Frame builders among our customers still weld large frames by hand and can't find enough welders. We want to sell them a station that welds from above: a six-axis welding robot arm hanging from a gantry with three linear axes. The controller stands apart and isn't included.

1. Volume: 40 stations a year. Works cost: at most €90,000 without controller, power source and wire.
2. Frames are up to 4.0 m long and 1.8 m deep. A torch pointing straight down must reach any seam from 0.3 to 1.7 m above the floor. To work round corners, the arm reaches 1.3 m from its first axis to the wrist's centre.
3. Fork trucks load from one long side. Nothing may stand on the floor there.
4. Tool: 6 kg, centred 100 mm beyond an ISO 9409-1-50-4-M6 flange. Lines near the torch must not catch in the frames.
5. The arm's mounting face takes 4,000 N downward. Nothing may drop when power fails.
6. Linear moves at 0.2 m/s or more; return to a taught point within 0.3 mm.
7. Bay: 10.5 by 6 m and 7.5 m high, at every position of the linear axes, the arm's own reach aside. The hall crane lifts 5 t. Floors are up to 8 mm out of level.
8. It uses a 500 A power source on its water cooler (360 x 660 x 825 mm, 85 kg) and wire drums 520 mm across and 1,000 mm high, 262 kg full. Supply: 400 V, three-phase.
9. Two shifts a day, in spatter, fume and grinding dust.
10. One fitter with tools, 1,500 N, needs a place to stand at the high equipment.
11. We are a special-machine builder with our own fabrication, machining and paint shops. Foundries, forges, moulders, gear cutters, printing bureaus and automation dealers all deliver to us.

---

**Loading from one side decides the layout**

Trucks need the front free. A bridge on two runways would be stiffer, but its second runway needs posts where the trucks drive. An arm riding directly under a single beam would have to reach about 2.8 m: 1 m to clear the columns, then 1.8 m of work. That is twice the reach asked for.

So one beam stands on two columns, 6,000 mm apart, behind the work. A carriage runs along it (X) with a boom that sticks out over the work. A slide runs along the boom (Y) and guides an upright ram (Z), with the arm beneath. The travels are 4,780, 2,000 and 1,800 mm.

**What the overhang does to the steel**

The worst case has the ram 3.02 m out from the beam. The load of 4.0 kN, the ram (about 250 kg) and the slide (about 165 kg) make 8.1 kN, or 24 kN m. Boom, rails and canopy add about 10. The beam must therefore resist 34 kN m of twist, which matters more than the weight.

An open section loses here. The beam is a closed box, 600 wide and 325 high, of 20 mm flanges and 15 mm webs. The same plates as an open section would be over 200 times softer in torsion.

The boom is a 300 x 400 x 12 box. The 8 kN bends it 0.6 mm at the ram (8,000 x 2,655³ / 3EI). A 200 x 300 x 8 box would give 2.4 mm. A closed section also suits the ram, which hangs 357 mm beside the boom's centre.

The X rails lie 500 mm apart with four size 45 blocks each. The moment puts 34 / 0.5 / 4 = 17 kN on a front block, and dead weight about 3 more. Two blocks a rail would double the first figure.

The columns are 500 mm square, of 15 mm plate. Each foot has ten anchors on a 1,000 mm circle. If one column took all the moment, an anchor would see 4 x 34 / (10 x 1.0) = 14 kN.

**One drive for three axes**

A ball screw for X loses: 5 m long, 40 mm thick and with 20 mm lead, it must turn at 600 rpm, and it whirls near 200. Rack and pinion has no such limit.

Z sets the size: 4.0 kN plus 2.45 kN of ram is 6.45 kN. A 2 kW servo of 6.4 N m, a 35 to 1 planetary gearbox and a pinion of 30 mm pitch radius give 6.4 x 35 x 0.94 / 0.03 = 7.0 kN. X and Y need less: accelerating some 2.4 t at 0.5 m/s² takes 1.2 kN. They use the same motor, ratio and pinion anyway, because shared parts serve the cost aim; only X's gearbox has a longer nose. The gearbox carries 210 of its 300 N m. The motor could peak at 13.8 kN on the rack, but the gearbox nose bears 9 kN. The controller therefore limits the current to 8.0 kN, which puts 8.0 / cos 20° = 8.5 kN on the nose. At 3,000 rpm the axis runs 269 mm/s; we rate it at 250.

Slotted drive plates set the mesh, and the racks are dowelled once aligned. The pinion is cut for 0.15 mm of backlash.

**Holding the ram up**

The ram is a 150 x 200 x 10 box. Besides the motor's brake, four spring-applied brakes grip its rails with 3.3 kN each, so a ram at rest stays up even if gearbox or pinion fails. Two would hold 6.6 kN against 6.45, and if one of them failed the ram would drop. Buffers end all three linear travels, and sensors trip 25 mm before them.

**The arm and its hollow wrist**

A complete bought arm would put the largest single item outside our cost control. We build ours from catalogue servos and reducers. The reach is 150 + 580 + √(160² + 730²) = 1,477 mm.

- J1 turns about a plumb axis and has only inertia to move; it gives 490 N m.
- J2, with the arm stretched level, needs about 480 N m by estimated masses; motor and reducer give 600.
- J3 needs about 135 and has 230.
- J4 needs about 15 and has 66.
- J5 needs 6 x 9.81 x 0.218 = 12.8 N m, plus the wrist's own weight; it has 16.
- J6 needs nothing for a load centred on its axis, and has 11. An uneven load reaches J5 too, through the mitre pair.

J1 to J3 use cycloidal reducers, J4 to J6 strain wave units. A torch cable outside the wrist would catch in the frames, so the 24 mm cable runs through a 27 mm bore. That bars a motor on J6's axis. Both wrist motors lie across the forearm and drive by belts down the fork's two sides; a mitre pair turns the last joint.

**Wire, current and moving lines**

A drum on the floor would send its wire through the duct and three energy chains, over 10 m of extra friction. The drum therefore rides on the carriage, and the power source with it. The wire hangs in a free conduit from a mast to a booster feeder on the ram, then runs to a second feeder at the elbow. Bought chains carry the cables. A sheet canopy under the boom keeps spatter off the equipment above.

**Forty a year**

At this volume dies and moulds don't pay back. The frame is laser- or plasma-cut plate and sawn hollow section, welded. Beam, boom and ram are stress-relieved, and only then are the rail pads milled straight, so weld distortion never reaches the rails. Beam flanges and webs are butt-welded from lengths that fit the laser's table. Arm castings are sand cast: iron up to the upper arm, aluminium from the elbow on, where weight costs torque. Five of the arm's covers are printed in PA12.

**Putting it up and looking after it**

The columns are plumbed on their anchor nuts and grouted. The beam goes up with its rails and rack on, about 2.5 t. Jack screws level it, then each collar under it is faced to its gap. Duct, trough, lower trays, platform, ladder and end covers follow, then the carriage, the boom, and the slide with the ram in it. Chains, upper trays, canopy, power source and drum go on before the arm, which is built on the bench, raised and screwed to the ram's flange. Mastering comes last.

A caged ladder leads to a deck 3,720 mm up, from which the fitter can step onto the beam's end cover. The ladder has 13 rungs, 285 mm apart; 12 would lie 309 apart, and ISO 14122 allows 300. It also asks for a guard rail of 1,100 mm, a toe board, and at most 500 open between rails. The deck's guard rail is 1,105 mm high and its toe boards 100. The knee rail at 590 leaves 470 open above it and 475 below; at 420 it would leave 640 above. If one 60 x 60 x 5 bearer took the whole moment of deck and fitter, 2.5 kN m, it would see 141 N/mm². A lubricator feeds the X blocks; the other blocks and the racks are greased by hand.

**Check against the brief**

- Cost: not costed; it must be, against the €90,000, before release. The shared drive, cut plate, sand castings and printed covers serve it.
- Work zone: met. With the torch down, its tip ranges from about 200 to 2,000 mm above the floor; X and Y cover 4.78 by 2.0 m.
- Reach: met, 1,477 mm.
- Free front: met; the columns and the ladder stand on the floor, all behind the work.
- Tool load: met by the static figures above at all joints but J5. There the tool leaves 16 - 12.8 = 3.2 N m, and a centre 25 mm off the flange's axis takes 1.5 of it; whether the rest bears the wrist and its cable has to be worked out.
- Lines near the torch: missed in part. The cable runs inside the wrist, but its slack for J5 loops some 80 mm out of the fork, toward the work. A smooth guard on the fork must cover it; how far J5 can then swing has to be worked out.
- 4,000 N: not shown. The 7.0 kN against 6.45 leave 0.55 for friction, lines and any error in the ram's estimated mass; these have to be worked out. Without power the four rail brakes hold 13.2 kN, and three still 9.9. They must also stop a fully loaded ram that is moving down. That stop is to be tested. The arm's joints rely on their servos' spring brakes, whose torque has to be checked; J2's needs 480 / 121 = 4.0 N m. All brakes together draw up to 9 x 0.9 + 4 x 1 = 12.1 A at 24 V, too much for a 10 A supply, so the controller's cabinet has to give 20 A. The rail brakes' wires are 2.5 mm².
- Speed: met, 250 mm/s. Return to a point: not shown. Backlash in X and Y can take √2 x 0.15 = 0.21 of the 0.3 mm; gearboxes and arm have to be added to the sum, then the whole is to be tested.
- Bay: met. The machine is 9.34 m long and 5.0 m deep with the Y chain right out. The Z chain's arch reaches 6.8 m.
- Crane: met; the heaviest lift, the beam, is about 2.5 t. Floor level: met; the jacks allow 10 mm.
- Power source, drum and supply: met; the shelves are drawn for both sizes, and the mains feed is 400 V, three-phase.
- Two shifts in dirt: to be tested. The Y rails lie above the canopy's slot and rely on their block seals. What shields them and the open racks, and how long blocks and reducers last, must be settled before release.
- Fitter's place: met for the load (141 N/mm² in the bearer, 1,500 x 630 / (2 x 6 x 144² / 6) = 23 in the cover's ribs; steel yields at 235 or more) and for the wire drum, which comes up to the end cover. Missed for the power source, which stays 1.8 m away, and for the drives of the linear axes. The cover itself has no guard rail, and the deck's rail is open for 686 mm at the ladder, without a gate: a fitter who steps back there can fall down the cage. Both covers must get guard rails, each ladder's opening a gate that shuts by itself, and the beam's other end, where the source comes up to the cover, a second ladder and deck; the machine is then 9.9 m long. The covers are 3 mm sheet on 6 mm ribs and joists: what bears the rails' posts, and how the rails open toward the deck and the carriage, has to be worked out. The drives need a mobile work platform; where it can stand has to be worked out.

Weak spots:

- Beam, columns and boom together let the ram sink an estimated 4 mm at full reach in mid-span, still to be measured. Taught programs absorb this; offline ones need a correction.
- Near J1's zero the booster feeder bars J2 beyond 115°. Until the controller, which isn't included, blocks that zone, the arm can strike the feeder.

To the buyer: the model below doesn't have the fork's guard, the covers' guard rails, the gate at the ladder or the second ladder and deck yet. We won't release it for building until all of them are in, the mobile platform has its place, and the cost, the shields for rails and racks, and the life of blocks and reducers are settled.

design.py (build123d, millimetres) builds the pieces and their assembly, and ends with product, the parts list, where each made piece names the folder of its shop programs. Its other words: bodies: what moves as one, the first standing still; joins: how the copies of a body hold; joints: a tree, each at 0 in the pose drawn; stops: copies that meet at the end of a range; couples: gears, screws, belts and cables; cables: drawn only; order: each copy with the way it comes from, and how far; show: about six seconds of the product at work; stands: false if it is held, hung or bolted down; mounted: what a wall, door or bench holds; yearly: how many are made in a year; spec: the ratings, loads, sizes and flows of such a product; drives: what moves each axis; tools: tool points with their payload. Part 1 of 7:

FILE: design.py
"""Overhead gantry welding robot workstation: three linear axes and an inverted six-axis arc welding arm."""

import functools
import math
from bisect import bisect
from collections import namedtuple
from itertools import accumulate

from build123d import *


X, Y, Z = Vector(1, 0, 0), Vector(0, 1, 0), Vector(0, 0, 1)
UP, DOWN = (Align.CENTER, Align.CENTER, Align.MIN), (Align.CENTER, Align.CENTER, Align.MAX)
FLIP = Rot(180, 0, 0)


def on(origin, out=Z, x=None):
    """A place on a face: its z points out of the metal."""
    return Plane(origin, x_dir=x or (Y if abs(out.X) > 0.9 else X), z_dir=out).location


def ring(place, circle, count, start=0):
    return [place * Rot(0, 0, start + k * 360 / count) * Pos(circle / 2, 0, 0) for k in range(count)]


def grid(place, xs, ys):
    return [place * Pos(x, y, 0) for x in xs for y in ys]


def both(size):
    return -size, size


def row(pitch, count):
    return [(k + 0.5) * pitch for k in range(count)]


def within(frames, places, lift=0):
    """The places in each of the frames, lifted along their own z."""
    return [frame * place * Pos(0, 0, lift) for frame in frames for place in places]


Seat = namedtuple("Seat", "at d depth lead", defaults=[0])  # a machined bore or round face; one with a lead-in is a fit, H7
Pocket = namedtuple("Pocket", "at w h r depth")  # a machined flat, window or slot
PIN_TIGHT, PIN_FREE = -0.02, 0.02  # a dowel's two holes
LEAD_IN, PILOT_PLAY, BOND = 0.5, 0.04, 0.03  # the play comes off the spigot; BOND is the play that retaining compound fills

# ISO metric screws: pitch, clearance hole, and head and key of the ISO 4762 cap screw
PITCH = {3: 0.5, 4: 0.7, 5: 0.8, 6: 1, 8: 1.25, 10: 1.5, 12: 1.75, 16: 2}
TAP_DRILL = {3: 2.5, 4: 3.3, 5: 4.2, 6: 5, 8: 6.8, 10: 8.5, 12: 10.2, 16: 14}
CLEAR = {3: 3.4, 4: 4.5, 5: 5.5, 6: 6.6, 8: 9, 10: 11, 12: 13.5, 16: 17.5, 24: 25}
CAP_HEAD = {3: (5.5, 2.5), 4: (7, 3), 5: (8.5, 4), 6: (10, 5), 8: (13, 6), 10: (16, 8), 12: (18, 10), 16: (24, 14)}
WASHER, NUT = {4: (4.3, 9, 0.8), 5: (5.3, 10, 1), 10: (10.5, 20, 2)}, {8: (13, 6.8), 24: (36, 21.5)}  # ISO 7089; ISO 4032 across flats and height
HEX_HEAD = {8: (13, 5.3), 16: (24, 10), 24: (36, 15)}  # ISO 4017 across flats and height

# ---- Bought drive parts, to catalogue sizes
Guide = namedtuple("Guide", "size rail_w rail_h waist pitch screw sink height gap width body flange length steel along across thread kg_m grams")
X_GUIDE = Guide(45, 45, 38, 33, 105, 12, 17, 60, 9.5, 120, 86, 22, 171, 129, 80, 100, 12, 10.4, 3690)
Y_GUIDE = Guide(35, 34, 29, 25, 80, 8, 12, 48, 7.5, 100, 68, 18, 112, 80, 62, 82, 10, 6.3, 1560)
Z_GUIDE = Guide(30, 28, 26, 20.5, 80, 8, 12, 42, 6, 90, 58, 16, 97, 70, 52, 72, 10, 4.5, 1090)
RAIL_HOLES = {X_GUIDE: 70, Y_GUIDE: 35, Z_GUIDE: 31}
RAIL_BRAKE = Z_GUIDE._replace(body=88, length=140, steel=140, grams=2600)
MODULE, PINION_TEETH, BACKLASH, PRESSURE_ANGLE = 3, 20, 0.15, 20  # straight teeth
TOOTH_PITCH, PINION_R = math.pi * MODULE, MODULE * PINION_TEETH / 2
RACK, RACK_HOLE_LINE, RACK_SINK = 29, -16, 8.2
X_RACK, SHORT_RACK = (735, 56, 14), (262, 20, 5)  # teeth, screws and dowels; each is a matched set of butted lengths
RACK_DOWEL, RACK_DOWEL_IN = (8, 35), 10  # the holes are reamed through rack and pad together, once the rack is set
PINION_FACE, PINION_HUB, PINION_HUB_D, SHAFT_D, KEY_W, KEY_H, KEY_L = 30, 28, 52, 32, 10, 8, 50
KEY_FLOOR, KEYWAY_TOP, END_WASHER = 11, 19.3, (CLEAR[10], 44, 3)  # from the axis: DIN 6885 for a 32 shaft
GEAR_RATIO, GEARBOX_D, GEARBOX_L, GEARBOX_FLANGE, GEARBOX_PILOT, GEARBOX_CIRCLE = 35, 115, 115, 110, 90, 120
LONG_REACH, SHORT_REACH = 119, 85  # from the gearbox's face to the pinion's far side
DRIVE_PLATE, DRIVE_OPENING = (200, 146, 15), 144
DRIVE_PLATE_CUTS = {"pilot": Seat(FLIP, GEARBOX_PILOT, DRIVE_PLATE[2], LEAD_IN)}
DRIVE_SLOTS = grid(Pos(), both(76), both(50))
GEARBOX_HOLES = ring(Pos(), GEARBOX_CIRCLE, 4, 45)

Servo = namedtuple("Servo", "watts torque flange plate pilot spigot circle screw shaft shaft_l key length grams")
SERVO_130 = Servo(2000, 6.4, 130, 12, 110, 5, 145, 8, 22, 55, 6, 170, 9000)
SERVO_80 = Servo(750, 2.4, 80, 8, 70, 3, 90, 6, 19, 35, 6, 155, 3500)
SERVO_60 = Servo(400, 1.27, 60, 6, 50, 3, 70, 5, 14, 30, 5, 118, 1700)
SERVO_40 = Servo(150, 0.48, 40, 6, 30, 2.5, 46, 4, 8, 25, 3, 115, 800)

Cycloid = namedtuple("Cycloid", "flange body circle screw count carrier out_circle out_screw out_count flange_from seat length bore pinion pinion_from pinion_to")
J1_GEAR = Cycloid(222, 180, 204, 8, 12, 160, 135, 10, 9, 35, 60, 80, 66, 39, 94, 144)
J2_GEAR = Cycloid(183, 150, 168, 8, 12, 130, 100, 10, 9, 35, 60, 78, 32.4, 32, 60, 112)
J3_GEAR = Cycloid(133, 106, 121, 6, 12, 94, 74, 8, 9, 25, 45, 60, 28.4, 28, 45, 100)
CENTRE_GEAR_D, CORD = 150, 2
FACE_CORD, FACE_GROOVE, FACE_LAND = 1.5, (2, 1.15), 4  # the O-ring under a motor: squeezed 23%, its groove 77% full; its bore is FACE_LAND over the pilot

Wave = namedtuple("Wave", "size flange plate circle screw body depth out_z length bore shaft out_d out_circle in_d in_circle in_screw")
WAVE_32 = Wave(32, 147, 11, 132, 5, 115, 32.5, 25, 65.5, 36, 44, 97, 72, 54, 45, 4)
WAVE_17, WAVE_RECESS = Wave(17, 84, 7, 74, 3, 64, 20, 20, 63, 0, 8, 54, 40, 8, 0, 0), (20, 3.5)  # a closed unit with a keyed input shaft
BELT_PITCH, BELT_W, BELT_BACK, BELT_LAND = 3, 9, 0.8, 0.38  # HTD 3M
PULLEY_FACE, PULLEY_RIM, PULLEY_HUB = 10.3, 1.2, 7.5
PULLEY_W = PULLEY_FACE + 2 * PULLEY_RIM
J4_TEETH, J5_TEETH, J6_TEETH = (40, 60), (30, 48), (30, 30)  # motor's pulley, driven pulley
WRIST_BEARING = (50, 62, 6)
J6_RING_D = 35  # bore
J6_RING_OD = 95  # outer diameter
J6_RING_B = 15  # width
J6_RING_PITCH = 66  # rollers' circle
J6_RING_ROLLER = 6.0  # roller diameter, about
J6_RING_N = 8  # holes in each ring
J6_RING_PCI = 45  # inner ring's holes' circle
J6_RING_TH = 4  # inner ring's thread, right through
J6_RING_PCO = 83  # outer ring's holes' circle
J6_RING_HOLE = 4.5  # outer ring's screw hole
J6_RING_HEAD = 8  # counterbore diameter
J6_RING_SINK = 4.4  # counterbore depth
J6_RING_TURN = Rot(0, 0, 180 / J6_RING_N)
J6_INNER_HOLES, J6_OUTER_HOLES = ring(J6_RING_TURN, J6_RING_PCI, J6_RING_N), ring(J6_RING_TURN, J6_RING_PCO, J6_RING_N)
NIPPLE_D = 6  # thread, major diameter
NIPPLE_DEEP = 5.5  # length of the thread
NIPPLE_AF = 7  # hexagon, across flats
NIPPLE_BODY = 3  # height of the hexagon
NIPPLE_ANGLE = 0  # the head's lean from the thread's axis
NIPPLE_Z = 3  # height at which the head's axis leaves the thread's
NIPPLE_OUT = 0  # along the head's axis to its foot
NIPPLE_HEAD = 6.5  # diameter of the head's bead, which the coupler grips
BEVEL_MODULE, BEVEL_TEETH, BEVEL_BACKLASH, BEVEL_TOE, SHIM_T = 2, 28, 0.06, 23, 1  # lengths along a mitre gear count from the point where the two axes meet
BEVEL_PINION, BEVEL_WHEEL = (20, 44, 33), (32, 44, 42)  # bore, hub and back face
BEVEL_KEY, BEVEL_KEY_FLOOR, BEVEL_KEYWAY_TOP = (6, 6, 8), 6.5, 12.8  # DIN 6885 for a 20 shaft
BUFFER_D, BUFFER_L, BUFFER_STUD = 70, 70, (12, 25)  # it takes the carriage's 75 J and the drive's 8 kN over 40 mm
OVERRUN = 50  # the way past each stop that stays free for the buffer's stroke
SWITCH, SWITCH_HOLES = (40, 30, 16), grid(Pos(), [0], both(10))
TRIP, DOG, BEAM_DOG = 25, (60, 35, 20), (60, 100, 20)  # a dog trips its sensor TRIP before the buffer; the brakes stop 250 mm/s in about 20 mm
CONNECTOR_CUT, CONNECTOR_HOLES = (34, 70), grid(Pos(), [0], both(45))
WORK_SOCKET_D, GAS_COUPLING_D, COUPLING_HOLES = 30, 16, grid(Pos(), both(23), [0])
HOSE_BUSH, LEAD_BUSH, SMALL_BUSH, CONDUIT_BUSH = (46, 50, 14), (18, 25, 20), (8, 20, 30), (12, 20, 30)  # bore, hole and length; slit, so that the plugs pass the bare hole

# ---- Energy chains, and the clamps that take the pull off their lines at both ends
Lane = namedtuple("Lane", "at d")  # from the chain's middle
SLIDE_LANES = dict(Y=Lane(-64, 14), Z=Lane(-47, 14), sensors=Lane(-33, 10), trunk=Lane(-14, 24))
X_LANES = SLIDE_LANES | dict(mains=Lane(11, 20), work=Lane(32, 16), X=Lane(50, 14), gas=Lane(65, 10))
WELDING_LANES = dict(weld=Lane(11, 16), gas=Lane(28, 10), flow=Lane(41, 8), back=Lane(53, 8), control=Lane(65, 8))  # flow and back: the torch's cooling water
Y_LANES = SLIDE_LANES | WELDING_LANES
Z_LANES = {name: Lane(Y_LANES[name].at - 22, Y_LANES[name].d) for name in ("trunk", *WELDING_LANES)}
CHAIN_W, SHORT_CHAIN_W, CHAIN_H, CHAIN_CHEEK, CHAIN_END = 150, 100, 42, 14, (35, 95)  # inside widths; the end link's place from the clamp
CHAIN_R, Z_CHAIN_R = 200, 340  # 8.3 diameters of the thickest line, or more
CLAMP_END, CLAMP_W, CLAMP_H, CLAMP_GRIP, CLAMP_SEAT_T, CLAMP_PAD_T = 10, 30, CHAIN_H / 2, 0.4, 10, 5
X_CLAMP_X, Y_CLAMP_Y = (-110, -420), (-2300, -1415)  # each pair: the fixed end, then the moving one
Z_CLAMP_Z = 5440  # the Z chain starts at the top of its guide, so that its arch clears the guide with the ram right down
Y_CHAIN_X, Z_CHAIN_Y, LOOP_DRIVER_REACH = 455, -1290, 160
RISER_CLAMP_X, BOOM_CLAMP_Y = 2380, 0
X_BIGHT, Y_BIGHT, Z_BIGHT = 1420, -2475, Z_CLAMP_Z + 565  # the middle of each chain's turn, which moves half as far as its axis

# ---- Columns
COLUMN_SPAN, COLUMN, COLUMN_H, COLUMN_WALL, CORNER_LAP = 6000, 500, 3500, 15, 5
BASE_D, BASE_SQUARE, BASE_T = 1200, 1100, 30
ANCHOR_HOLES, ANCHOR_HOLE_D = ring(Pos(0, 0, BASE_T), 1000, 10), 38  # M24 floor anchors with plate washers; the column is plumbed on their nuts and grouted
DIAPHRAGM_LEVELS, TAB_W, TAB_L, TAB_AT, TAB_PLAY = (850, 1705, 2560), 80, 12, 120, 1
FOOT_GUSSET, CAP_GUSSET = (190, 1000, 20), (145, 400, 15)
CAP, BEAM_PAD, COLLAR_D = (800, 650, 40), (560, 560, 40), 90
CAP_BOLTS = grid(Pos(), both(340), both(265))
COLLAR_H, CAP_JACKS = 50, grid(Pos(), both(340), both(195))  # the jack screws level the beam, up to 10 lower; each collar is then faced to its gap
CAP_SLOT, CAP_WASHER = (48, 32), (80, 56, 10)  # the slots take up the columns' error on site
CAP_Z = BASE_T + COLUMN_H

# ---- Beam
BEAM_L, BEAM_W, FLANGE_T, WEB_H, WEB_T, WEB_Y, END_T = 7500, 600, 20, 285, 15, 230, 20
BEAM_Z = CAP_Z + CAP[2] + COLLAR_H
BEAM_TOP = BEAM_Z + 2 * FLANGE_T + WEB_H
FLANGE_L, WEB_L = BEAM_L / 2 - END_T, (BEAM_L - 2 * END_T) / 3  # butt-welded from lengths that fit the laser's table
WELD_BEVEL, WELD_ROOT, BACKING = 30, 2, (50, 2 * (WEB_Y - WEB_T) - 2, 8)  # single-V butts, welded right through: from both sides, or on a backing strip
BULKHEADS, BULKHEAD_PITCH, BULKHEAD_T = 10, 750, 10
BOSS_X, BOSS_D, BOSS_L = 2540, 60, 40
X_RAIL_Y, X_PAD, X_RACK_PAD = 250, (60, 15), (30, 15)  # all rail and rack pads are milled to these heights on the stress-relieved weldment
X_SEAT = BEAM_TOP + X_PAD[1]
X_RACK_L = X_RACK[0] * TOOTH_PITCH
PEG, PEG_W, PEG_L, PEG_HOLE = 50, 35, 100, 65
X_STOP_Y, X_STOP = -70, 3450
COVER, COVER_T, COVER_X, COVER_TOP, COVER_FLARE = (880, 630, 150), 3, X_STOP + OVERRUN, 4100, 100
COVER_FOOT, COVER_GUSSET = (460, 130, 12), (300, 125, 8)
COVER_RIB_Y, COVER_RIB_T, COVER_JOIST_H, COVER_JOIST_X = 180, 6, 40, (10, 300, 590)  # a frame inside the cover bears a fitter who steps on it
COVER_FOOT_HOLES = grid(Pos(), both(150), both(30))
COVER_FOOT_Z = COVER_TOP - COVER[2] - COVER_FOOT[1] / 2

# ---- Cable ways behind the beam, in lengths that fit the brake. The trough brings the lines to the X chain, which lies in the lower trays and is borne by the upper ones
TRAY, TRAYS, TRAY_X, TRAY_Y = (720, 340, 55), 2, -1545, 770
LOWER_TRAYS, LOWER_TRAY_X = 4, -140
TROUGH, TROUGHS, TROUGH_X, TROUGH_Y, TROUGH_Z = (930, 240, 120), 3, (-3290, -330), 440, 3700  # the lines go down between its two runs
TRAY_T, ANGLE, ANGLE_T, INLET_L = 2.5, 50, 6, 190
ANGLE_SECTION = [(0, 0), (ANGLE, 0), (ANGLE, ANGLE_T), (ANGLE_T, ANGLE_T), (ANGLE_T, ANGLE), (0, ANGLE)]
INLET_WINDOW, INLET_WINDOW_AT = (180, 50), Pos(0, -25)
TRAY_HOLES = grid(Pos(), row(TRAY[0] / 2, 2), both(130))
TROUGH_HOLES = grid(Pos(), row(TROUGH[0] / 2, 2), both(100))  # beside the cables
TRAY_ARM, TROUGH_ARM = (200, TRAY_Y + TRAY[1] / 2), (WEB_Y, TROUGH_Y + TROUGH[1] / 2)  # from and to, in y
DUCT, DUCT_AT, DUCT_L = (120, 220, 4), (2852, 510, 300), 3260
DUCT_STAY_L, SOCKET_PLATE_T = DUCT_AT[1] - DUCT[1] / 2 - COLUMN / 2, 8
WORK_SOCKET_AT, GAS_COUPLING_AT, EARTH_AT, DRAIN_AT = Pos(0, -82), Pos(-22, 82), Pos(40, 68), Pos(18, 72)  # on the socket plate
DUCT_LID_T, ENTRY_FRAME, ENTRY_WINDOW, ENTRY_HOLES = 6, (200, 58, 17), (160, 40), grid(Pos(), both(92), [0])  # the duct's top is shut round its lines
TOOTHED_WASHER = (8.4, 15, 0.8)
STOP_BUTTON_AT = on((DUCT[0] / 2, 0, 1000), X)
STOP_BUTTON_HOLES = grid(Pos(), both(45), [0])

# ---- Platform and ladder
DECK, DECK_T, DECK_Y, DECK_Z, DECK_TUBE = (1180, 950), 4, -395, 3720, (60, 60, 5)
MOUNT, MOUNT_NOTCH, DECK_GUSSET = (790, 330, 20), (480, 160), (310, 225, 10)
MOUNT_HOLES = grid(Pos(), both(270), (140, 270)) + grid(Pos(), both(100), [135])
DECK_X = BEAM_L / 2 + MOUNT[2]
RAIL_D, RAIL_WALL, RAIL_BEND, RAIL_H, KNEE_H, RAIL_INSET = 30, 4, 55, 1090, 590, 22  # bent, not mitred corners
LONG_RAIL, SHORT_RAIL = (DECK[0] - 2 * RAIL_INSET, DECK[1] - 2 * RAIL_INSET), (420, 156)
TOE_BOARD, SHORT_TOE_L = (100, 5), RAIL_INSET + SHORT_RAIL[0] + RAIL_D / 2  # the boards stand on the deck's edge, outside the posts
LADDER_X, LADDER_Y, LADDER_W, LADDER_H, STILE, RUNG = 4553, 670, 546, 4800, (40, 40, 3), (30, 30, 2)  # the stile's flat takes a rung's whole end
RUNGS, RUNG_PITCH, FIRST_RUNG, LADDER_FOOT = 13, 285, 285, (100, 80, 8)  # the top rung is level with the deck
HOOPS, HOOP_PITCH, HOOP_TOP, HOOP_R, HOOP_OUT, HOOP_CORNER, CAGE_BAR, CAGE_BARS = 6, 590, 4790, 400, 273, 50, (30, 5), 5

# ---- Carriage and boom
BOOM_X, BOOM, BOOM_R, BOOM_TIP, BOOM_L = 415, (300, 400, 12), 20, -3425, 4200
CARRIAGE, CARRIAGE_SEAT, X_BLOCK_X, HEAD_ROOM = (1370, 730, 50), 5, (205, 385), 22  # four blocks a rail, under and next to the edges of the boom's foot
CARRIAGE_Z = X_SEAT + X_GUIDE.height - CARRIAGE_SEAT
CARRIAGE_TOP = CARRIAGE_Z + CARRIAGE[2]
X_BLOCKS = grid(Pos(), sorted(both(X_BLOCK_X[0]) + both(X_BLOCK_X[1])), both(X_RAIL_Y))
BOOM_FOOT, BOOM_GUSSET, BOOM_GUSSET_PITCH = (540, 730, 20), (100, 220, 12), 175
BOOM_FOOT_HOLES = grid(Pos(), both(210), [k * BOOM_GUSSET_PITCH for k in (-1.5, -0.5, 0.5, 1.5)])
BOOM_DOWEL, BOOM_DOWELS = (16, 40), [Pos(225, 130), Pos(-225, -130)]  # they keep Y square to X
X_SEATS = [(*both(CARRIAGE[0] / 2), -CARRIAGE[1] / 2, X_GUIDE.width / 2 - X_RAIL_Y), (*both(CARRIAGE[0] / 2), X_RAIL_Y - X_GUIDE.width / 2 - 2, CARRIAGE[1] / 2)]  # the front blocks lie against their seat's shoulder
BOOM_SEAT = (*both(BOOM_FOOT[0] / 2 + 2), *both(CARRIAGE[1] / 2))
BOOM_Z = CARRIAGE_TOP - CARRIAGE_SEAT + BOOM_FOOT[2] + BOOM[1] / 2
BOOM_FACE, BOOM_TAIL = BOOM_X - BOOM[0] / 2, BOOM_TIP + BOOM_L
BOOM_CAP_T, TAIL_PLATE = 6, (490, 500, 12)
BOOM_TIE_HOLES = [on((90, BOOM[1] / 2, 1045 + 900 * k), Y) for k in range(4)]  # tapped, along the top, for cable ties
TAIL_HOLES = grid(Pos(), both(200), (-200, 0, 200))
X_DRIVE_AT = on((362 * TOOTH_PITCH - X_RACK_L / 2 - BOOM_X, PINION_R - RACK_HOLE_LINE, 0), -Z, -Y)  # on the carriage's top
JACK, JACK_AT = (40, 20, 25), Pos(X_DRIVE_AT.position.X, 161, 0)
SHELF_T, STRIKER, X_SWITCH_Y = 20, (70, 90, 30), -125
SOURCE, SOURCE_AT, SOURCE_SHELF, COOLER_H = (360, 660, 825), Pos(-863, 88, 0), (-192, 250, -345, 345), 260
SOURCE_FEET, SOURCE_SHELF_HOLES = grid(Pos(), both(150), both(290)), grid(Pos(), [215], (-240, -100, 40, 180))
DRUM_D, DRUM_H, CONE_H, CONE_TOP, DRUM_AT, DRUM_SHELF = 520, 770, 230, 160, Pos(795, 0, 0), (-350, 270, -330, 360)
DRUM_SHELF_HOLES, DRUM_POST, DRUM_POST_L = grid(Pos(), (-320, -150), both(280)), (30, 30, 3), 220
DRUM_PLAY, DRUM_POST_MITRE = 8, 50  # room round a fibre drum, and the slope that leads it in
X_SWITCHES = [on((SOURCE_SHELF[0] + 20, X_SWITCH_Y - SOURCE_AT.position.Y, 0), -Z, -X), on((DRUM_SHELF[1] - 20, X_SWITCH_Y, 0), -Z)]
LUBRICATOR_AT, LUBRICATOR_HOLES = Pos(-520, -135, 0), grid(Pos(), both(70), [0])
MAST_Y, MAST, MAST_L, MAST_TOP, MAST_TOP_L, MAST_LAP = 325, (40, 40, 4), 1050, (30, 30, 3), 600, 190
MAST_ARM_L, MAST_ROD, MAST_ROD_L, MAST_STRUT_L, MAST_STRUT_PITCH, MAST_GUSSET = 390, (20, 20, 2), 545, 115, 165, (110, 100, 5)
HOOK_CORNERS, HOOK_TUBE = [(0, 0, 0), (90, 0, 0), (90, 0, -40)], (6, 1, 25)  # diameter, wall and bend radius
MAST_SCREWS = [on((MAST[0] / 2, 0, MAST_L - drop), X) for drop in (30, 150)]
HANGER_T, HANGER_POST, HANGER_POST_L, HANGER_W, HANGER_TOP = 15, (100, 100, 4), 540, 510, 300
HANGER = [(-255, HANGER_TOP), (-255, 50), (-672, -390), (-855, -490), (-855, -585), (-715, -585), (255, -240), (255, HANGER_TOP)]
HANGER_SHOE, HANGER_SHOE_X = (210, 184, 10), BOOM_X + (HANGER[4][0] + HANGER[5][0]) / 2
X_CHAIN_Y, X_RUN_Z = BOOM_TAIL + TAIL_PLATE[2] + HANGER_T / 2, BOOM_Z + HANGER[4][1] - HANGER_SHOE[2] - CLAMP_H
LOWER_TRAY_Z = X_RUN_Z - 2 * CHAIN_R - CLAMP_H - CLAMP_SEAT_T - TRAY_T
CANOPY, CANOPY_X, CANOPY_Y, CANOPY_T = (2510, 2980), -1160, -3432, 1
CANOPY_BEAM, CANOPY_TUBE, SLOT_X = (60, 30, 3), (30, 30, 2), -120
SLEEVE_D, SLEEVE_WALL, CANOPY_PAD = 18, 2.5, (50, 50, 6)  # the canopy's beams lie on the pads; the sleeves keep the screws from crushing them, and their bores take up the welded frame's error
CANOPY_Z = BOOM_Z - BOOM[1] / 2 - CANOPY_T
CANOPY_SCREW_X = (BOOM_X - 100, BOOM_X + 100)
CANOPY_SCREW_Y = (CANOPY_Y + CANOPY_BEAM[0] / 2, CANOPY_Y + CANOPY[1] - CANOPY_BEAM[0] / 2)

# ---- Y slide and ram
Y_PAD, Y_RAIL_Z, Y_RAIL_FROM, RACK_PAD = (40, 10), 160, -3305, (30, 10)
RAM_Y, RAM, RAM_R, RAM_L, ARM_Z = -1110, (150, 200, 10), 16, 2930, 2760
Z_PAD, Z_RAIL_Y, Z_RAIL_FROM = (30, 12), 65, 3080
SLIDE, SLIDE_T, SLIDE_SEAT = (-240, 490, -280, 280), 25, 2.5  # its edges, from the ram's axis and the boom's
SLIDE_NOTCH = (35, 90, 10)  # width, height and corner: it clears the canopy's beam while the buffer is pressed in
STRIKE_PLATE, STRIKE_GAP = (60, BUFFER_D, 10), 3  # the buffers' faces on the slide's four edges, and their gap to the Y rack and the ram's dogs
SLIDE_X = BOOM_FACE - Y_PAD[1] - Y_GUIDE.height + SLIDE_SEAT - SLIDE_T
RAM_X = SLIDE_X + SLIDE_SEAT - Z_GUIDE.height - Z_PAD[1] - RAM[0] / 2
Y_SEATS = [(*SLIDE[:2], z - Y_GUIDE.width / 2 - play, z + Y_GUIDE.width / 2 + 2) for z, play in zip(both(Y_RAIL_Z), (0, 2))]  # one rail's blocks lie against their seat's shoulder
Z_SEAT = (-Z_RAIL_Y - Z_GUIDE.width / 2, Z_RAIL_Y + Z_GUIDE.width / 2 + 2, *SLIDE[2:])
Y_BLOCKS = grid(Pos(), (-180, 410), both(Y_RAIL_Z))
Z_BLOCKS = [place * Rot(0, 0, 90) for place in grid(Pos(), both(Z_RAIL_Y), both(200))]
RAIL_BRAKES = [place * Rot(0, 0, 90) for place in grid(Pos(), both(Z_RAIL_Y), both(71))]  # they hold the ram without its drive, even if one fails
Y_DRIVE_AT, Y_STOP_Z = on((290, -54, 0), Z, Y), 36
CHEEK, CHEEK_Y, Z_DRIVE_Z, Z_RACK_X = (245, 200, 20), -949, 4440, RAM_X - 28
Y_SWITCHES = [Pos(SLIDE[0] + 20, 90, SLIDE_T) * Rot(0, 0, 180), Pos(SLIDE[1] - 20, 90, SLIDE_T)]
Z_SWITCHES = [on((0, side * (SLIDE[3] - 40), SLIDE_SEAT), -Z, Y * side) for side in (-1, 1)]
POST, POST_L, POST_AT, POST_FOOT = (80, 120, 4), 480, (230, -1285), (120, 140, 10)
CHAIN_ARM, CHAIN_GUSSET, CHAIN_PLATE = (422, 120, 10), (260, 150, 8), (265, 250, 6)
CHAIN_GUIDE, CHAIN_GUIDE_T, CHAIN_GUIDE_Y, CHAIN_PLATE_Z = (580, 250, 75), 3, -1340, 4975
GUIDE_WEB_HOLES, GUIDE_FLANGE_HOLES = grid(Pos(), [255], both(75)), [on((CHAIN_GUIDE[0] - 30, side * CHAIN_GUIDE[1] / 2, 40), Y * side) for side in (-1, 1)]
RAM_FLANGE, RAM_FLANGE_CLIP, RAM_GUSSET, RAM_CAP_T = (346, 346, 20), 90, (55, 120, 10), 5  # the flange shuts the arm's base
RAM_DUCT, RAM_DUCT_L, RAM_DUCT_Z = (100, 90, 3), 1250, 3300
CONDUIT_EYE, CONDUIT_EYE_Y, CONDUIT_EYE_Z = (40, 36, 12), -1078, (4900, 5400)  # they lead the wire conduit down the ram
BOOSTER, BOOSTER_AT, BOOSTER_Y, BOOSTER_Z, BOOSTER_T = (200, 340, 200), Pos(-263, -233, 0), -1100, 2920, 6
BOOSTER_PLATE = [(-BOOSTER_T, 0), (-373, 0), (-373, -380), (-353, -400), (-160, -400), (-160, -130), (-70, -70), (-BOOSTER_T, -70)]
BOOSTER_FOOT, BOOSTER_FOOT_HOLES, BOOSTER_FOOT_AT = (126, 82), grid(Pos(), both(48), both(20)), on((-RAM[0] / 2, 0, 128), -X)
RAM_HOSE_AT = on((0, -RAM[1] / 2, 260), -Y)  # the welding lines enter the ram here
BOOSTER_WIRE, BOOSTER_COUPLINGS = (80, 24), ((-10, 60), (55, 160))  # across and out from its back
BOOSTER_HOLES, BOOSTER_RIB = grid(Pos(), both(70), both(130)), (40, 6)
X_RANGE, Y_RANGE, Z_RANGE = (-2810, 1970), (-1910, 90), (-900, 900)

# ---- Arm, in its own frame: z from the mounting face toward the elbow, x forward
J2_OUT, J2_Z, UPPER_ARM_L, J4_OFFSET, FOREARM_L, J5_POSE = 150, 430, 580, 160, 730, 37
STOCK, DRAFT, VENT_D = 3, 2, 7.5
ARM_BASE_R, ARM_BASE_H, ARM_BASE_WALL, ARM_BASE_DECK, ARM_BASE_PAD = 175, 100, 9, 82, 180
ARM_BOLTS, ARM_DOWELS = ring(FLIP, 300, 4, 45), [on((x, y, 0), -Z) for x, y in ((140, 0), (0, -140))]
DOWEL_D, DOWEL_L = 8, 30
J1_Z, J1_MOTOR_X, TURRET_Z, TURRET_TOP = 97, -95, 104, 250
TUBE_D, TUBE_BORE, TUBE_L, TUBE_SEAL = 50, 45, 165, (72, 8)  # the cables' way through J1, and the seal that keeps the grease out of it
HARD_COAT = 0.04  # the seal's lip runs on the tube's hard anodising, half of which grows outward
J1_AT, J1_MOTOR_AT = Pos(0, 0, J1_Z), on((J1_MOTOR_X, 0, TURRET_TOP), Z, Y)
BATTERY_BOX, BATTERY_BOX_AT, PRINT_WALL = (130, 76, 42), on((-ARM_BASE_PAD, 0, 46), -X), 3
BATTERY_BOX_HOLES = grid(Pos(), both(57), both(30))
BOARD, BOARD_AT, BOARD_HOLES = (84, 34, 1.6), Pos(0, 14, 32) * FLIP, grid(Pos(), both(38), [0])
CELL_PLUG, ENCODER_PLUGS = (26, 8), [(x, -10) for x in range(-25, 26, 10)]
CELL_AT, CELL_HOLES = Pos(0, -20, 32) * FLIP, grid(Pos(), both(35), [0])
ARM_CONNECTOR_AT = on((11, ARM_BASE_PAD, 28), Y, Z)
# Grease goes into each cycloidal reducer at a nipple on one side, and out at a plug high on the other, which is opened to fill, flush or vent it
J1_GREASE_WAY, J1_OUTLET = Rot(0, 0, 20) * Pos(73, 0), Rot(0, 0, 20) * on((ARM_BASE_R - 1.5, 0, 89), X)
J1_GALLERY_L, GREASE_WAY_D, J1_INLET = 105, 5.5, Pos(-5, 85, TURRET_TOP)
ARM_BASE_CUTS = {
    "foot": Seat(on((0, 0, -STOCK), -Z), 410, STOCK),
    "screw face": Seat(on((0, 0, ARM_BASE_DECK - STOCK), -Z), 170, STOCK),
    "top": Seat(Pos(0, 0, ARM_BASE_H + STOCK), 370, STOCK),
    "pilot": Seat(Pos(0, 0, ARM_BASE_H), J1_GEAR.carrier, ARM_BASE_H - J1_Z, LEAD_IN),
    "seal": Seat(J1_AT, TUBE_SEAL[0], TUBE_SEAL[1] + LEAD_IN, LEAD_IN),
    "way": Seat(J1_AT * Pos(0, 0, -TUBE_SEAL[1] - LEAD_IN), 66, J1_Z - TUBE_SEAL[1] - ARM_BASE_DECK + STOCK + 1),
    "pad": Pocket(BATTERY_BOX_AT * Pos(0, 0, 6), 170, 125, 10, 6),
    "window": Seat(BATTERY_BOX_AT, 30, 22),
    "connector pad": Pocket(ARM_CONNECTOR_AT * Pos(0, 0, 6), 90, 150, 10, 6),
    "connector": Pocket(ARM_CONNECTOR_AT, CONNECTOR_CUT[0] + 2, CONNECTOR_CUT[1] + 2, 6, 24),
}
TURRET_DRUM = [(0, 95), (183, 95), (183, 122), (176, 126), (176, 146), (169, 152), (166, 246), (163, 256), (142, 260), (0, 260)]
TURRET_ROOM = [(0, 0), (168, 0), (168, 106), (159, 155), (157, 212), (146, 228), (142, 238), (131, 238), (125, 230), (122, 154), (87, 154), (87, 184), (104, 194), (104, 218), (96, 226), (0, 226)]
TURRET_EAR = [(200, 30, 146, -46, 68, 3.5, 0), (262, 40, 186, -38, 60, 3.5, 0), (335, 47, 228, -23, 45, 4, 0), (430, 55, 245, -17, 39, 4, 0)]
EAR_POCKET, EAR_POCKET_AT = (112, 62, 69), on((122, 70, 293), -Y)
CARRIER_Y, J2_MOTOR_Y, SHOULDER_R = -80, 42, 100
J2_AT, J2_MOTOR_AT = on((J2_OUT, CARRIER_Y, J2_Z), Y), on((J2_OUT, J2_MOTOR_Y, J2_Z), Y, -X)
J2_OUTLET = on((J2_OUT, J2_MOTOR_Y, J2_Z - 71), Y)
TURRET_CUTS = {
    "rim": Seat(on((0, 0, TURRET_Z - 7), -Z), 390, 7),
    "J1 face": Seat(J1_AT * Pos(0, 0, J1_GEAR.seat - STOCK) * FLIP, 250, STOCK),
    "J1 pilot": Seat(J1_AT * Pos(0, 0, J1_GEAR.seat) * FLIP, J1_GEAR.body, 22, LEAD_IN),
    "top": Pocket(Pos(-77, 0, TURRET_TOP + 9), 218, 360, 10, 9),
    "left ledge": Pocket(Pos(75, -140, TURRET_TOP + 5), 140, 80, 10, 5),
    "right ledge": Pocket(Pos(75, 140, TURRET_TOP + 5), 140, 80, 10, 5),
    "J1 motor": Seat(J1_MOTOR_AT, SERVO_130.pilot, 8, LEAD_IN),
    "J1 pinion": Seat(J1_MOTOR_AT * Pos(0, 0, -8), 46, 60),
    "tube": Seat(Pos(0, 0, TURRET_TOP), TUBE_D, 26, LEAD_IN),
    "J2 face": Seat(J2_AT * Pos(0, 0, J2_GEAR.seat - 8) * FLIP, 210, 8),
    "J2 pilot": Seat(J2_AT * Pos(0, 0, J2_GEAR.seat) * FLIP, J2_GEAR.body, 32, LEAD_IN),
    "J2 motor face": Seat(J2_MOTOR_AT * Pos(0, 0, 8), 210, 8),
    "J2 motor": Seat(J2_MOTOR_AT, SERVO_130.pilot, 31, LEAD_IN),
}
TURRET_VENTS = grid(Pos(0, 0, TURRET_TOP + 5), [110], both(82))  # they vent the core and hold the casting on the mill
TURRET_COVER_R, TURRET_COVER_H, TURRET_COVER_EDGE = 166, 62, (26, -74)
TURRET_COVER_HOLES = [Pos(8, -132, 0), Pos(-100, -90, 0)]

# rows: along the link, y from and to, x from and to, fullness, parting
UPPER_ARM = [(-100, -165, -84, -100, 100, 4, 0), (12, -167, -84, -99, 99, 4, 0), (75, -169, -89, -79, 79, 3.5, 0), (155, -169, -102, -56, 56, 3.2, 0),
             (290, -169, -105, -50, 50, 3.2, 0), (430, -169, -103, -52, 52, 3.2, 0), (520, -168, -89, -68, 68, 3.5, 0), (570, -166, -84, -76, 76, 4, 0), (656, -164, -84, -76, 76, 4, 0)]
UPPER_ARM_ENDS, UPPER_ARM_WALL = dict(start=(100, "y"), end=(76, "y")), 7
HUB_IN, HUB_FLOOR, HUB_OUT, HUB_CAP_T = -76, -100, -172, 4
Hub = namedtuple("Hub", "z gear boss opening")
HUBS = Hub(0, J2_GEAR, 154, 126), Hub(UPPER_ARM_L, J3_GEAR, 122, 96)
HUB_INLETS = [on((0, HUB_FLOOR, hub.z), -Y) for hub in HUBS]
HOSE_COVER, HOSE_COVER_AT = (330, 54, 52), on((0, HUB_OUT, 275), -Y, Z)
HOSE_COVER_HOLES = grid(Pos(), both(140), both(33))
STOP_LUG_AT, STOP_LUG = (0, -122, 155), (26, 44, 88)
UPPER_ARM_VENTS = [on((x, HUB_OUT, z), -Y) for x in both(11) for z in (92, 480)]  # under the hoses
UPPER_ARM_CUTS = {"pad": Pocket(HOSE_COVER_AT * Pos(0, 0, 7), HOSE_COVER[0] + 14, 110, 10, 7)}
for joint, hub in zip(("J2", "J3"), HUBS):
    UPPER_ARM_CUTS |= {
        f"{joint} rim": Seat(on((0, HUB_OUT - 7, hub.z), -Y), hub.boss + 10, 7),
        f"{joint} face": Seat(on((0, HUB_IN + 7, hub.z), Y), hub.boss + 10, 7),
        f"{joint} pilot": Seat(on((0, HUB_IN, hub.z), Y), hub.gear.carrier, HUB_IN - CARRIER_Y, LEAD_IN),
        f"{joint} opening": Seat(on((0, HUB_OUT, hub.z), -Y), hub.opening, HUB_FLOOR - HUB_OUT),
    }

ELBOW_R, ELBOW_SIDE, J3_MOTOR_Y, BARREL_R, BARREL_BORE, BARREL_X = 76, 90, 25, 74, 108, (10, 140)
ELBOW_WEB = [(0, -68, 68, -32, 80, 3.5, 0), (50, -46, 104, -42, 78, 3.5, 0), (105, 8, 132, -54, 68, 3.5, 0), (J4_OFFSET, 16, 134, -62, 62, 3.5, 0)]
ELBOW_ROOM = [(42, 56, 86, -16, 44, 3, 0), (64, 30, 100, -30, 60, 3, 0), (105, 30, 114, -40, 52, 3, 0), (J4_OFFSET - 10, 34, 112, -44, 44, 3, 0)]
J3_AT, J3_MOTOR_AT = on((0, CARRIER_Y, 0), Y), on((0, J3_MOTOR_Y, 0), Y, Z)
BARREL_REAR, BARREL_FRONT = on((BARREL_X[0], 0, J4_OFFSET), -X, -Y), on((BARREL_X[1], 0, J4_OFFSET), X, Y) * Rot(0, 0, 155)
BARREL_HOLES, J4_HOLES = ring(Pos(), 128, 4, 45), ring(Pos(), WAVE_32.circle, 12, 15)
J4_CASE_HOLES, BELT_CASE_HOLES = J4_HOLES[::6] + J4_HOLES[5::6], J4_HOLES[1:5] + J4_HOLES[7:11]  # four screws end over the belt; eight run on into the elbow
CASE_DOWEL, CASE_DOWEL_IN, CASE_DOWELS = (6, 24), 9, ring(Pos(), 130, 2, 90)
J3_LEAD_AT, J3_OUTLET = on((45, BARREL_R, 135), Y), on((0, -10, -ELBOW_R), -Z)
LEAD_WAY_AT = Pos(60, 0, J4_OFFSET) * Rot(20, 0, 0) * on((0, -BARREL_R, 0), -Y)  # into the barrel
ELBOW_CUTS = {
    "J3 face": Seat(J3_AT * Pos(0, 0, J3_GEAR.seat - 16) * FLIP, 158, 16),
    "J3 pilot": Seat(J3_AT * Pos(0, 0, J3_GEAR.seat) * FLIP, J3_GEAR.body, 30, LEAD_IN),
    "side": Seat(on((0, ELBOW_SIDE + STOCK, 0), Y), 160, STOCK),
    "motor well": Seat(on((0, ELBOW_SIDE, 0), Y), 122, ELBOW_SIDE - J3_MOTOR_Y),
    "J3 motor": Seat(J3_MOTOR_AT, SERVO_80.pilot, 31, LEAD_IN),
    "rear": Seat(BARREL_REAR * Pos(0, 0, 36), 152, 36),
    "front": Seat(BARREL_FRONT * Pos(0, 0, 6), 160, 6),
}
J4_CENTRES, J4_PLATE_T, BELT_CASE_T, BELT_CASE_R = 119.6, 6, 62, 80
MOTOR_LOBE, HATCH_LOBE, HATCH_AT, LOBE_CORNER = (92, 112), (60, 92), -106, 20
J4_MOTOR_AT = Pos(J4_CENTRES, 0, 0) * Rot(0, 0, 90) * FLIP
MOTOR_HOOD, HATCH, MOTOR_HOOD_AT = (84, 106, 129), (54, 86, 24), Pos(J4_CENTRES, 0) * FLIP
ROLL_PLATE, ROLL_PLATE_EAR, ROLL_PLATE_SLOTS, ROLL_WINDOW = (64, 64, 6), (22, 16), [Pos(12, 39, 0), Pos(-12, -39, 0)], (66, 58)
PLUG_WAY_D, PLUG_WAY_AT = 36, on((0, -MOTOR_HOOD[1] / 2, ROLL_PLATE[2] + 0.7 * SERVO_60.length), -Y)  # the motor is plugged in through the hood
TENSION_PORT = on((68, -MOTOR_LOBE[1] / 2, 15), -Y)  # a gauge reaches the belt's span here
MOTOR_HOOD_HOLES, HATCH_HOLES = [Pos(26, -45, 0), Pos(-26, 45, 0)], grid(Pos(), [0], both(35))
BELT_CASE_CUTS = {
    "rear": Pocket(on((15, 0, -STOCK), -Z), 330, 190, 10, STOCK),
    "front": Pocket(Pos(15, 0, BELT_CASE_T + STOCK), 330, 190, 10, STOCK),
    "pilot": Seat(Pos(0, 0, BELT_CASE_T), WAVE_32.body, 34, LEAD_IN),
}
J4_SEAT = BARREL_X[1] + J4_PLATE_T + BELT_CASE_T
FEEDER, FEEDER_AT, FEEDER_FOOT, FEEDER_PLATE_T, FEEDER_SHELF_T = (150, 200, 275), Pos(40, 72, 0), 10, 8, 8
FEEDER_HOLES = [Pos(55, 82, 0), Pos(-55, 82, 0), Pos(-55, 25, 0), Pos(-5, 25, 0)]

ROOT_D, ROOT_BORE, ADAPTER_T, ROOT_T = 174, 90, 12, 12
ROOT_X = J4_SEAT + WAVE_32.out_z + ADAPTER_T
ROOT_HOLES = [Rot(0, 0, side + turn) * Pos(79, 0, 0) for side in (90, 270) for turn in (-12, 0, 12)]  # above and below the forearm, where a driver passes
FOREARM = [(250, -58, 58, -57, 57, 2, 0), (274, -63, 63, -59, 59, 2.5, 0), (325, -84, 84, -70, 70, 5, 0), (400, -84, 84, -70, 70, 5, 0),
           (500, -84, 84, -60, 60, 5, 0), (630, -84, 84, -49, 49, 5, 0), (715, -84, 84, -51, 51, 6, 0), (780, -84, 84, -51, 51, 6, 0)]  # straight-sided, at the width that the wrist's reducers need
FOREARM_ROOM = [(262, -41, 41, -41, 41, 2, 0), (285, -55, 55, -52, 52, 2.8, 0), (330, -65, 65, -62, 62, 5, 0), (385, -65, 65, -62, 62, 5, 0), (404, -65, 65, -62, 62, 5, 0)]
FORK = [(416, 0), (420, 21), (438, 38), (500, 47), (580, 59), (800, 59)]  # half the slot between the tines, at the parting
TINE_Y, TINE_BOSS_Y, TINE_BOSS_R, TORCH_WAY = 73, 46, 46, 36
WRIST_MOTOR, BELT_Y = (365.5, 35), 97.85  # the wrist's motors lie across the forearm, their belts under the covers
PLUG_HOLE_D = 28  # opposite each motor's socket
SIDE = on((0, TINE_Y, 0), Y, X)  # the flat of one tine; the other is the same, turned about the forearm's axis
SIDES = [SIDE, Rot(180, 0, 0) * SIDE]
MOTOR_PLATE, MOTOR_PLATE_HOLES = (76, 42, 4), grid(Pos(), both(29), [0])
BELT_COVER = [(304, -64, 64, -39, 39, 7.5, 0), (370, -64, 64, -39, 39, 7.5, 0), (400, -64, 64, -39, 39, 7.5, 0), (500, -54, 54, -39, 39, 6, 0),
              (630, -43, 43, -39, 39, 6, 0), (720, -46, 46, -38, 38, 4, 0), (776, -46, 46, -38, 38, 4, 0)]
BELT_COVER_ENDS, BELT_COVER_WALL, COVER_SCREW_SEAT = dict(start=(36, "dome"), end=(46, "z")), 4, 32
BELT_COVER_HOLES = [Pos(365, -8, 0), Pos(470, 25, 0), Pos(650, 8, 0)]
BELT_COVER_CUTS = {"rim": Pocket(on((544, 0, -STOCK), -Z), 500, 150, 10, STOCK)}
WRIST_AT = Pos(FOREARM_L, 0, 0)
WRIST_Y, J5_OUT_Y, WRIST_HUB_R, WRIST_NECK, WRIST_R, J6_SEAT = 44, 42, 40, 52, 51, 83.5
J6_AT = on((J6_SEAT, 0, 0), X, Z)
BEVEL_SCREWS = [Rot(0, 0, turn) * on((BEVEL_WHEEL[1] / 2, 0, 36.5), X) for turn in (0, 180)]  # their tips stand in holes of the J6 sleeve
J5_SEAT_Y = J5_OUT_Y + WAVE_17.out_z - WAVE_17.plate
FOREARM_CUTS = {
    "root": Seat(on((ROOT_X - 6, 0, 0), -X), ROOT_D + 12, 6),
    "pilot": Seat(on((ROOT_X, 0, 0), -X), ROOT_BORE, 14, LEAD_IN),
}
for joint, side in zip(("J5", "J6"), SIDES):
    FOREARM_CUTS |= {
        f"{joint} flat": Pocket(side * Pos(ROOT_X + ROOT_T + 275, 0, 22), 530, 150, 10, 22),
        f"{joint} window": Pocket(side * Pos(*WRIST_MOTOR), 44, 44, 6, 26),
        f"{joint} plug hole": Seat(side * Pos(WRIST_MOTOR[0], -WRIST_MOTOR[1]), PLUG_HOLE_D, 18),
        f"{joint} well": Seat(side * WRIST_AT, WAVE_17.flange + 1, TINE_Y - J5_SEAT_Y),
        f"{joint} pilot": Seat(side * WRIST_AT * Pos(0, 0, J5_SEAT_Y - TINE_Y), WAVE_17.body, 11, LEAD_IN),
    }
for name, way in (("upper", Z), ("lower", -Z)):
    FOREARM_CUTS[f"{name} screw face"] = Pocket(on(X * (ROOT_X + ROOT_T + 12) + way * ROOT_D / 2, way), 24, 90, 10, 17)
WRIST_SLOT, WRIST_SLOT_R, WRIST_SLOT_END, LINER_WALL = (70, 39), 7, 19, 2  # the torch cable swings in this slot
WRIST_SLOT_X = WRIST_SLOT_END - WRIST_SLOT[0] / 2
WRIST_CUTS = {
    "J5 flat": Pocket(on((WRIST_NECK - 55, WRIST_R + 1, 0), Y), 110, 90, 10, WRIST_R + 1 - WRIST_Y),
    "J6 flat": Pocket(on((WRIST_NECK - 55, -WRIST_R - 1, 0), -Y), 110, 90, 10, WRIST_R + 1 - WRIST_Y),
    "J5 pilot": Seat(on((0, WRIST_Y, 0), Y), WAVE_17.out_d, WRIST_Y - J5_OUT_Y, LEAD_IN),
    "bearing": Seat(on((0, -WRIST_Y, 0), -Y), WRIST_BEARING[1] + BOND, 9.5, LEAD_IN),  # the ring is bonded where the journal leaves it, so that the two reducers don't strain each other
    "room": Seat(on((0, 9.5 - WRIST_Y, 0), -Y), 60, WRIST_Y - 9.5 + J5_OUT_Y - 6),
    "upper slot": Pocket(on((WRIST_SLOT_X, 0, 45)), *WRIST_SLOT, WRIST_SLOT_R, 45.5),
    "lower slot": Pocket(on((WRIST_SLOT_X, 0, -45), -Z), *WRIST_SLOT, WRIST_SLOT_R, 45.5),
}
LINER_RING, LINER_FLOOR = (33, 2), 12  # the O-ring between the liner and the bevel wheel's toe
TORCH_BORE, TORCH_CABLE_D = 27, 24
TOOL_FLANGE_T, TOOL_WEB, TOOL_FLANGE_R = 19, 9.5, 48
TOOL_SPIGOT, TOOL_PILOT, TOOL_STEP, TOOL_HOLES, TOOL_PIN, TOOL_PIN_D = 63, 31.5, 6, ring(Pos(), 50, 4, 45), Pos(25, 0), 6  # ISO 9409-1-50-4-M6
TOOL_X = J6_SEAT + J6_RING_B + TOOL_FLANGE_T

SENSOR_L, HOLDER_L, NECK_L, NECK_BEND, NECK_R, NOZZLE_L = 58, 125, 110, 38, 80, 85
HOLDER_HOLES = ring(Pos(), 68, 4)[:3]  # three of four places, so that the torch fits one way only

# Zero marks: two dimples stand in line across each joint, with the upper arm plumb, the forearm level and the wrist straight; the mastering gauge's points seat in them
MARK_D, MARK_DEPTH, HUB_MIDDLE = 3.5, 3, -125
MARKS = {
    "Arm base": [on((0, 1 - ARM_BASE_R, 90), -Y)],
    "Turret": [on((0, -TURRET_DRUM[1][0], 113), -Y), on((J2_OUT - SHOULDER_R, -10, J2_Z), -X)],
    "Upper arm": [on((-r, HUB_MIDDLE, hub.z), -X) for r, hub in zip((SHOULDER_R, ELBOW_R + 0.5), HUBS)],
    "Elbow": [on((-ELBOW_R, -15, 0), -X)],
    "Belt case": [on((0, 1.5 - BELT_CASE_R, 52), -Y)],
    "Forearm adapter": [Rot(0, 0, 65) * on((ROOT_D / 2, 0, 5), X)],
    "Forearm": [WRIST_AT * Rot(0, -30, 0) * Pos(0, 53, TINE_BOSS_R)],
    "Wrist": [Rot(0, -30, 0) * Pos(0, 39, WRIST_HUB_R), Pos(J6_SEAT - 6, 0, WRIST_R)],
    "Tool flange": [on((TOOL_FLANGE_R, 0, 7), X)],
}

# ---- Half sections (radius, z) of the turned pieces
BOSS_SECTION = [(0, 0), (BOSS_D / 2, 0), (BOSS_D / 2, BOSS_L), (0, BOSS_L)]
COLLAR_SECTION = [(13, 0), (COLLAR_D / 2, 0), (COLLAR_D / 2, 20), (32, 20), (32, COLLAR_H), (13, COLLAR_H)]
PINION_SECTION = [(SHAFT_D / 2, 0), (PINION_HUB_D / 2, 0), (PINION_HUB_D / 2, PINION_HUB), (PINION_R + MODULE, PINION_HUB),
                  (PINION_R + MODULE, PINION_HUB + PINION_FACE), (SHAFT_D / 2, PINION_HUB + PINION_FACE)]
TUBE_R = (TUBE_D - PILOT_PLAY - HARD_COAT) / 2
TUBE_SECTION = [(TUBE_BORE / 2, -TUBE_L), (23.8, -TUBE_L), (TUBE_R, 4 - TUBE_L), (TUBE_R, 0), (28, 0), (28, 4), (TUBE_BORE / 2, 4)]
CAP_SECTIONS = [[(0, -3), (hub.opening / 2 - 0.2, -3), (hub.opening / 2 - 0.2, 0), (hub.boss / 2, 0), (hub.boss / 2, HUB_CAP_T), (0, HUB_CAP_T)] for hub in HUBS]
ADAPTER_SECTION = [(23, 0), (WAVE_32.out_d / 2, 0), (WAVE_32.out_d / 2, -2), (ROOT_D / 2, -2), (ROOT_D / 2, ADAPTER_T), ((ROOT_BORE - PILOT_PLAY) / 2, ADAPTER_T),
                   ((ROOT_BORE - PILOT_PLAY) / 2, ADAPTER_T + 2), (23, ADAPTER_T + 2)]
J4_SLEEVE_SECTION = [(16.2, -95), (17.5, -95), (17.5, 2), (22.9, 2), (22.9, ADAPTER_T + 2), (28, ADAPTER_T + 2), (28, ADAPTER_T + 5), (16.2, ADAPTER_T + 5)]  # it keeps the cables off the fast hollow shaft
JOURNAL_FACE, JOURNAL_WEB, JOURNAL_HOLES = BEVEL_PINION[2] + SHIM_T, 4, ring(Pos(), WAVE_17.out_circle, 12)
NOSE_R, JOURNAL_R, SPIGOT_R = (BEVEL_PINION[0] - BOND) / 2, (WRIST_BEARING[0] - BOND) / 2, (WAVE_RECESS[0] - PILOT_PLAY) / 2
JOURNAL_SECTION = [(0, BEVEL_TOE), (NOSE_R, BEVEL_TOE), (NOSE_R, JOURNAL_FACE), (JOURNAL_R, JOURNAL_FACE), (JOURNAL_R, J5_OUT_Y - 1.5), (26.5, J5_OUT_Y - 1.5),
                   (26.5, J5_OUT_Y), (SPIGOT_R, J5_OUT_Y), (SPIGOT_R, J5_OUT_Y + 3), (0, J5_OUT_Y + 3)]
JOURNAL_CUTS = {"keyseat": Pocket(on((BEVEL_PINION[0] / 2, 0, JOURNAL_FACE - 7.5), X, Z), 14, BEVEL_KEY[0], 2, BEVEL_PINION[0] / 2 - BEVEL_KEY_FLOOR)}
SLEEVE_R, J6_SPIGOT_R = (BEVEL_WHEEL[0] - BOND) / 2, (J6_RING_D - PILOT_PLAY) / 2
J6_SLEEVE_SECTION = [(TORCH_BORE / 2, BEVEL_TOE), (SLEEVE_R, BEVEL_TOE), (SLEEVE_R, BEVEL_WHEEL[2] + SHIM_T), (18.5, BEVEL_WHEEL[2] + SHIM_T), (18.5, J6_SEAT - TOOL_WEB), (28, J6_SEAT - TOOL_WEB),
                     (28, J6_SEAT), (J6_SPIGOT_R, J6_SEAT), (J6_SPIGOT_R, J6_SEAT + 7), (TORCH_BORE / 2, J6_SEAT + 7)]
WRIST_SECTION = [(0, -WRIST_HUB_R - 1), (WRIST_R, -WRIST_HUB_R - 1), (WRIST_R, J6_SEAT + 5), (J6_RING_OD / 2, J6_SEAT + 5), (J6_RING_OD / 2, J6_SEAT), (35, J6_SEAT),
                 (35, J6_SEAT - 1.5), (31, J6_SEAT - 1.5), (31, 18), (24, 18), (24, 15), (0, 15)]
TOOL_FLANGE_SECTION = [(TORCH_BORE / 2, -7), (J6_SPIGOT_R, -7), (J6_SPIGOT_R, 0), (31, 0), (31, 1), (TOOL_FLANGE_R, 1), (TOOL_FLANGE_R, TOOL_FLANGE_T - TOOL_STEP),
                       ((TOOL_SPIGOT - PILOT_PLAY) / 2, TOOL_FLANGE_T - TOOL_STEP), ((TOOL_SPIGOT - PILOT_PLAY) / 2, TOOL_FLANGE_T),
                       (TOOL_PILOT / 2, TOOL_FLANGE_T), (TOOL_PILOT / 2, TOOL_FLANGE_T - TOOL_STEP), (TORCH_BORE / 2, TOOL_FLANGE_T - TOOL_STEP)]
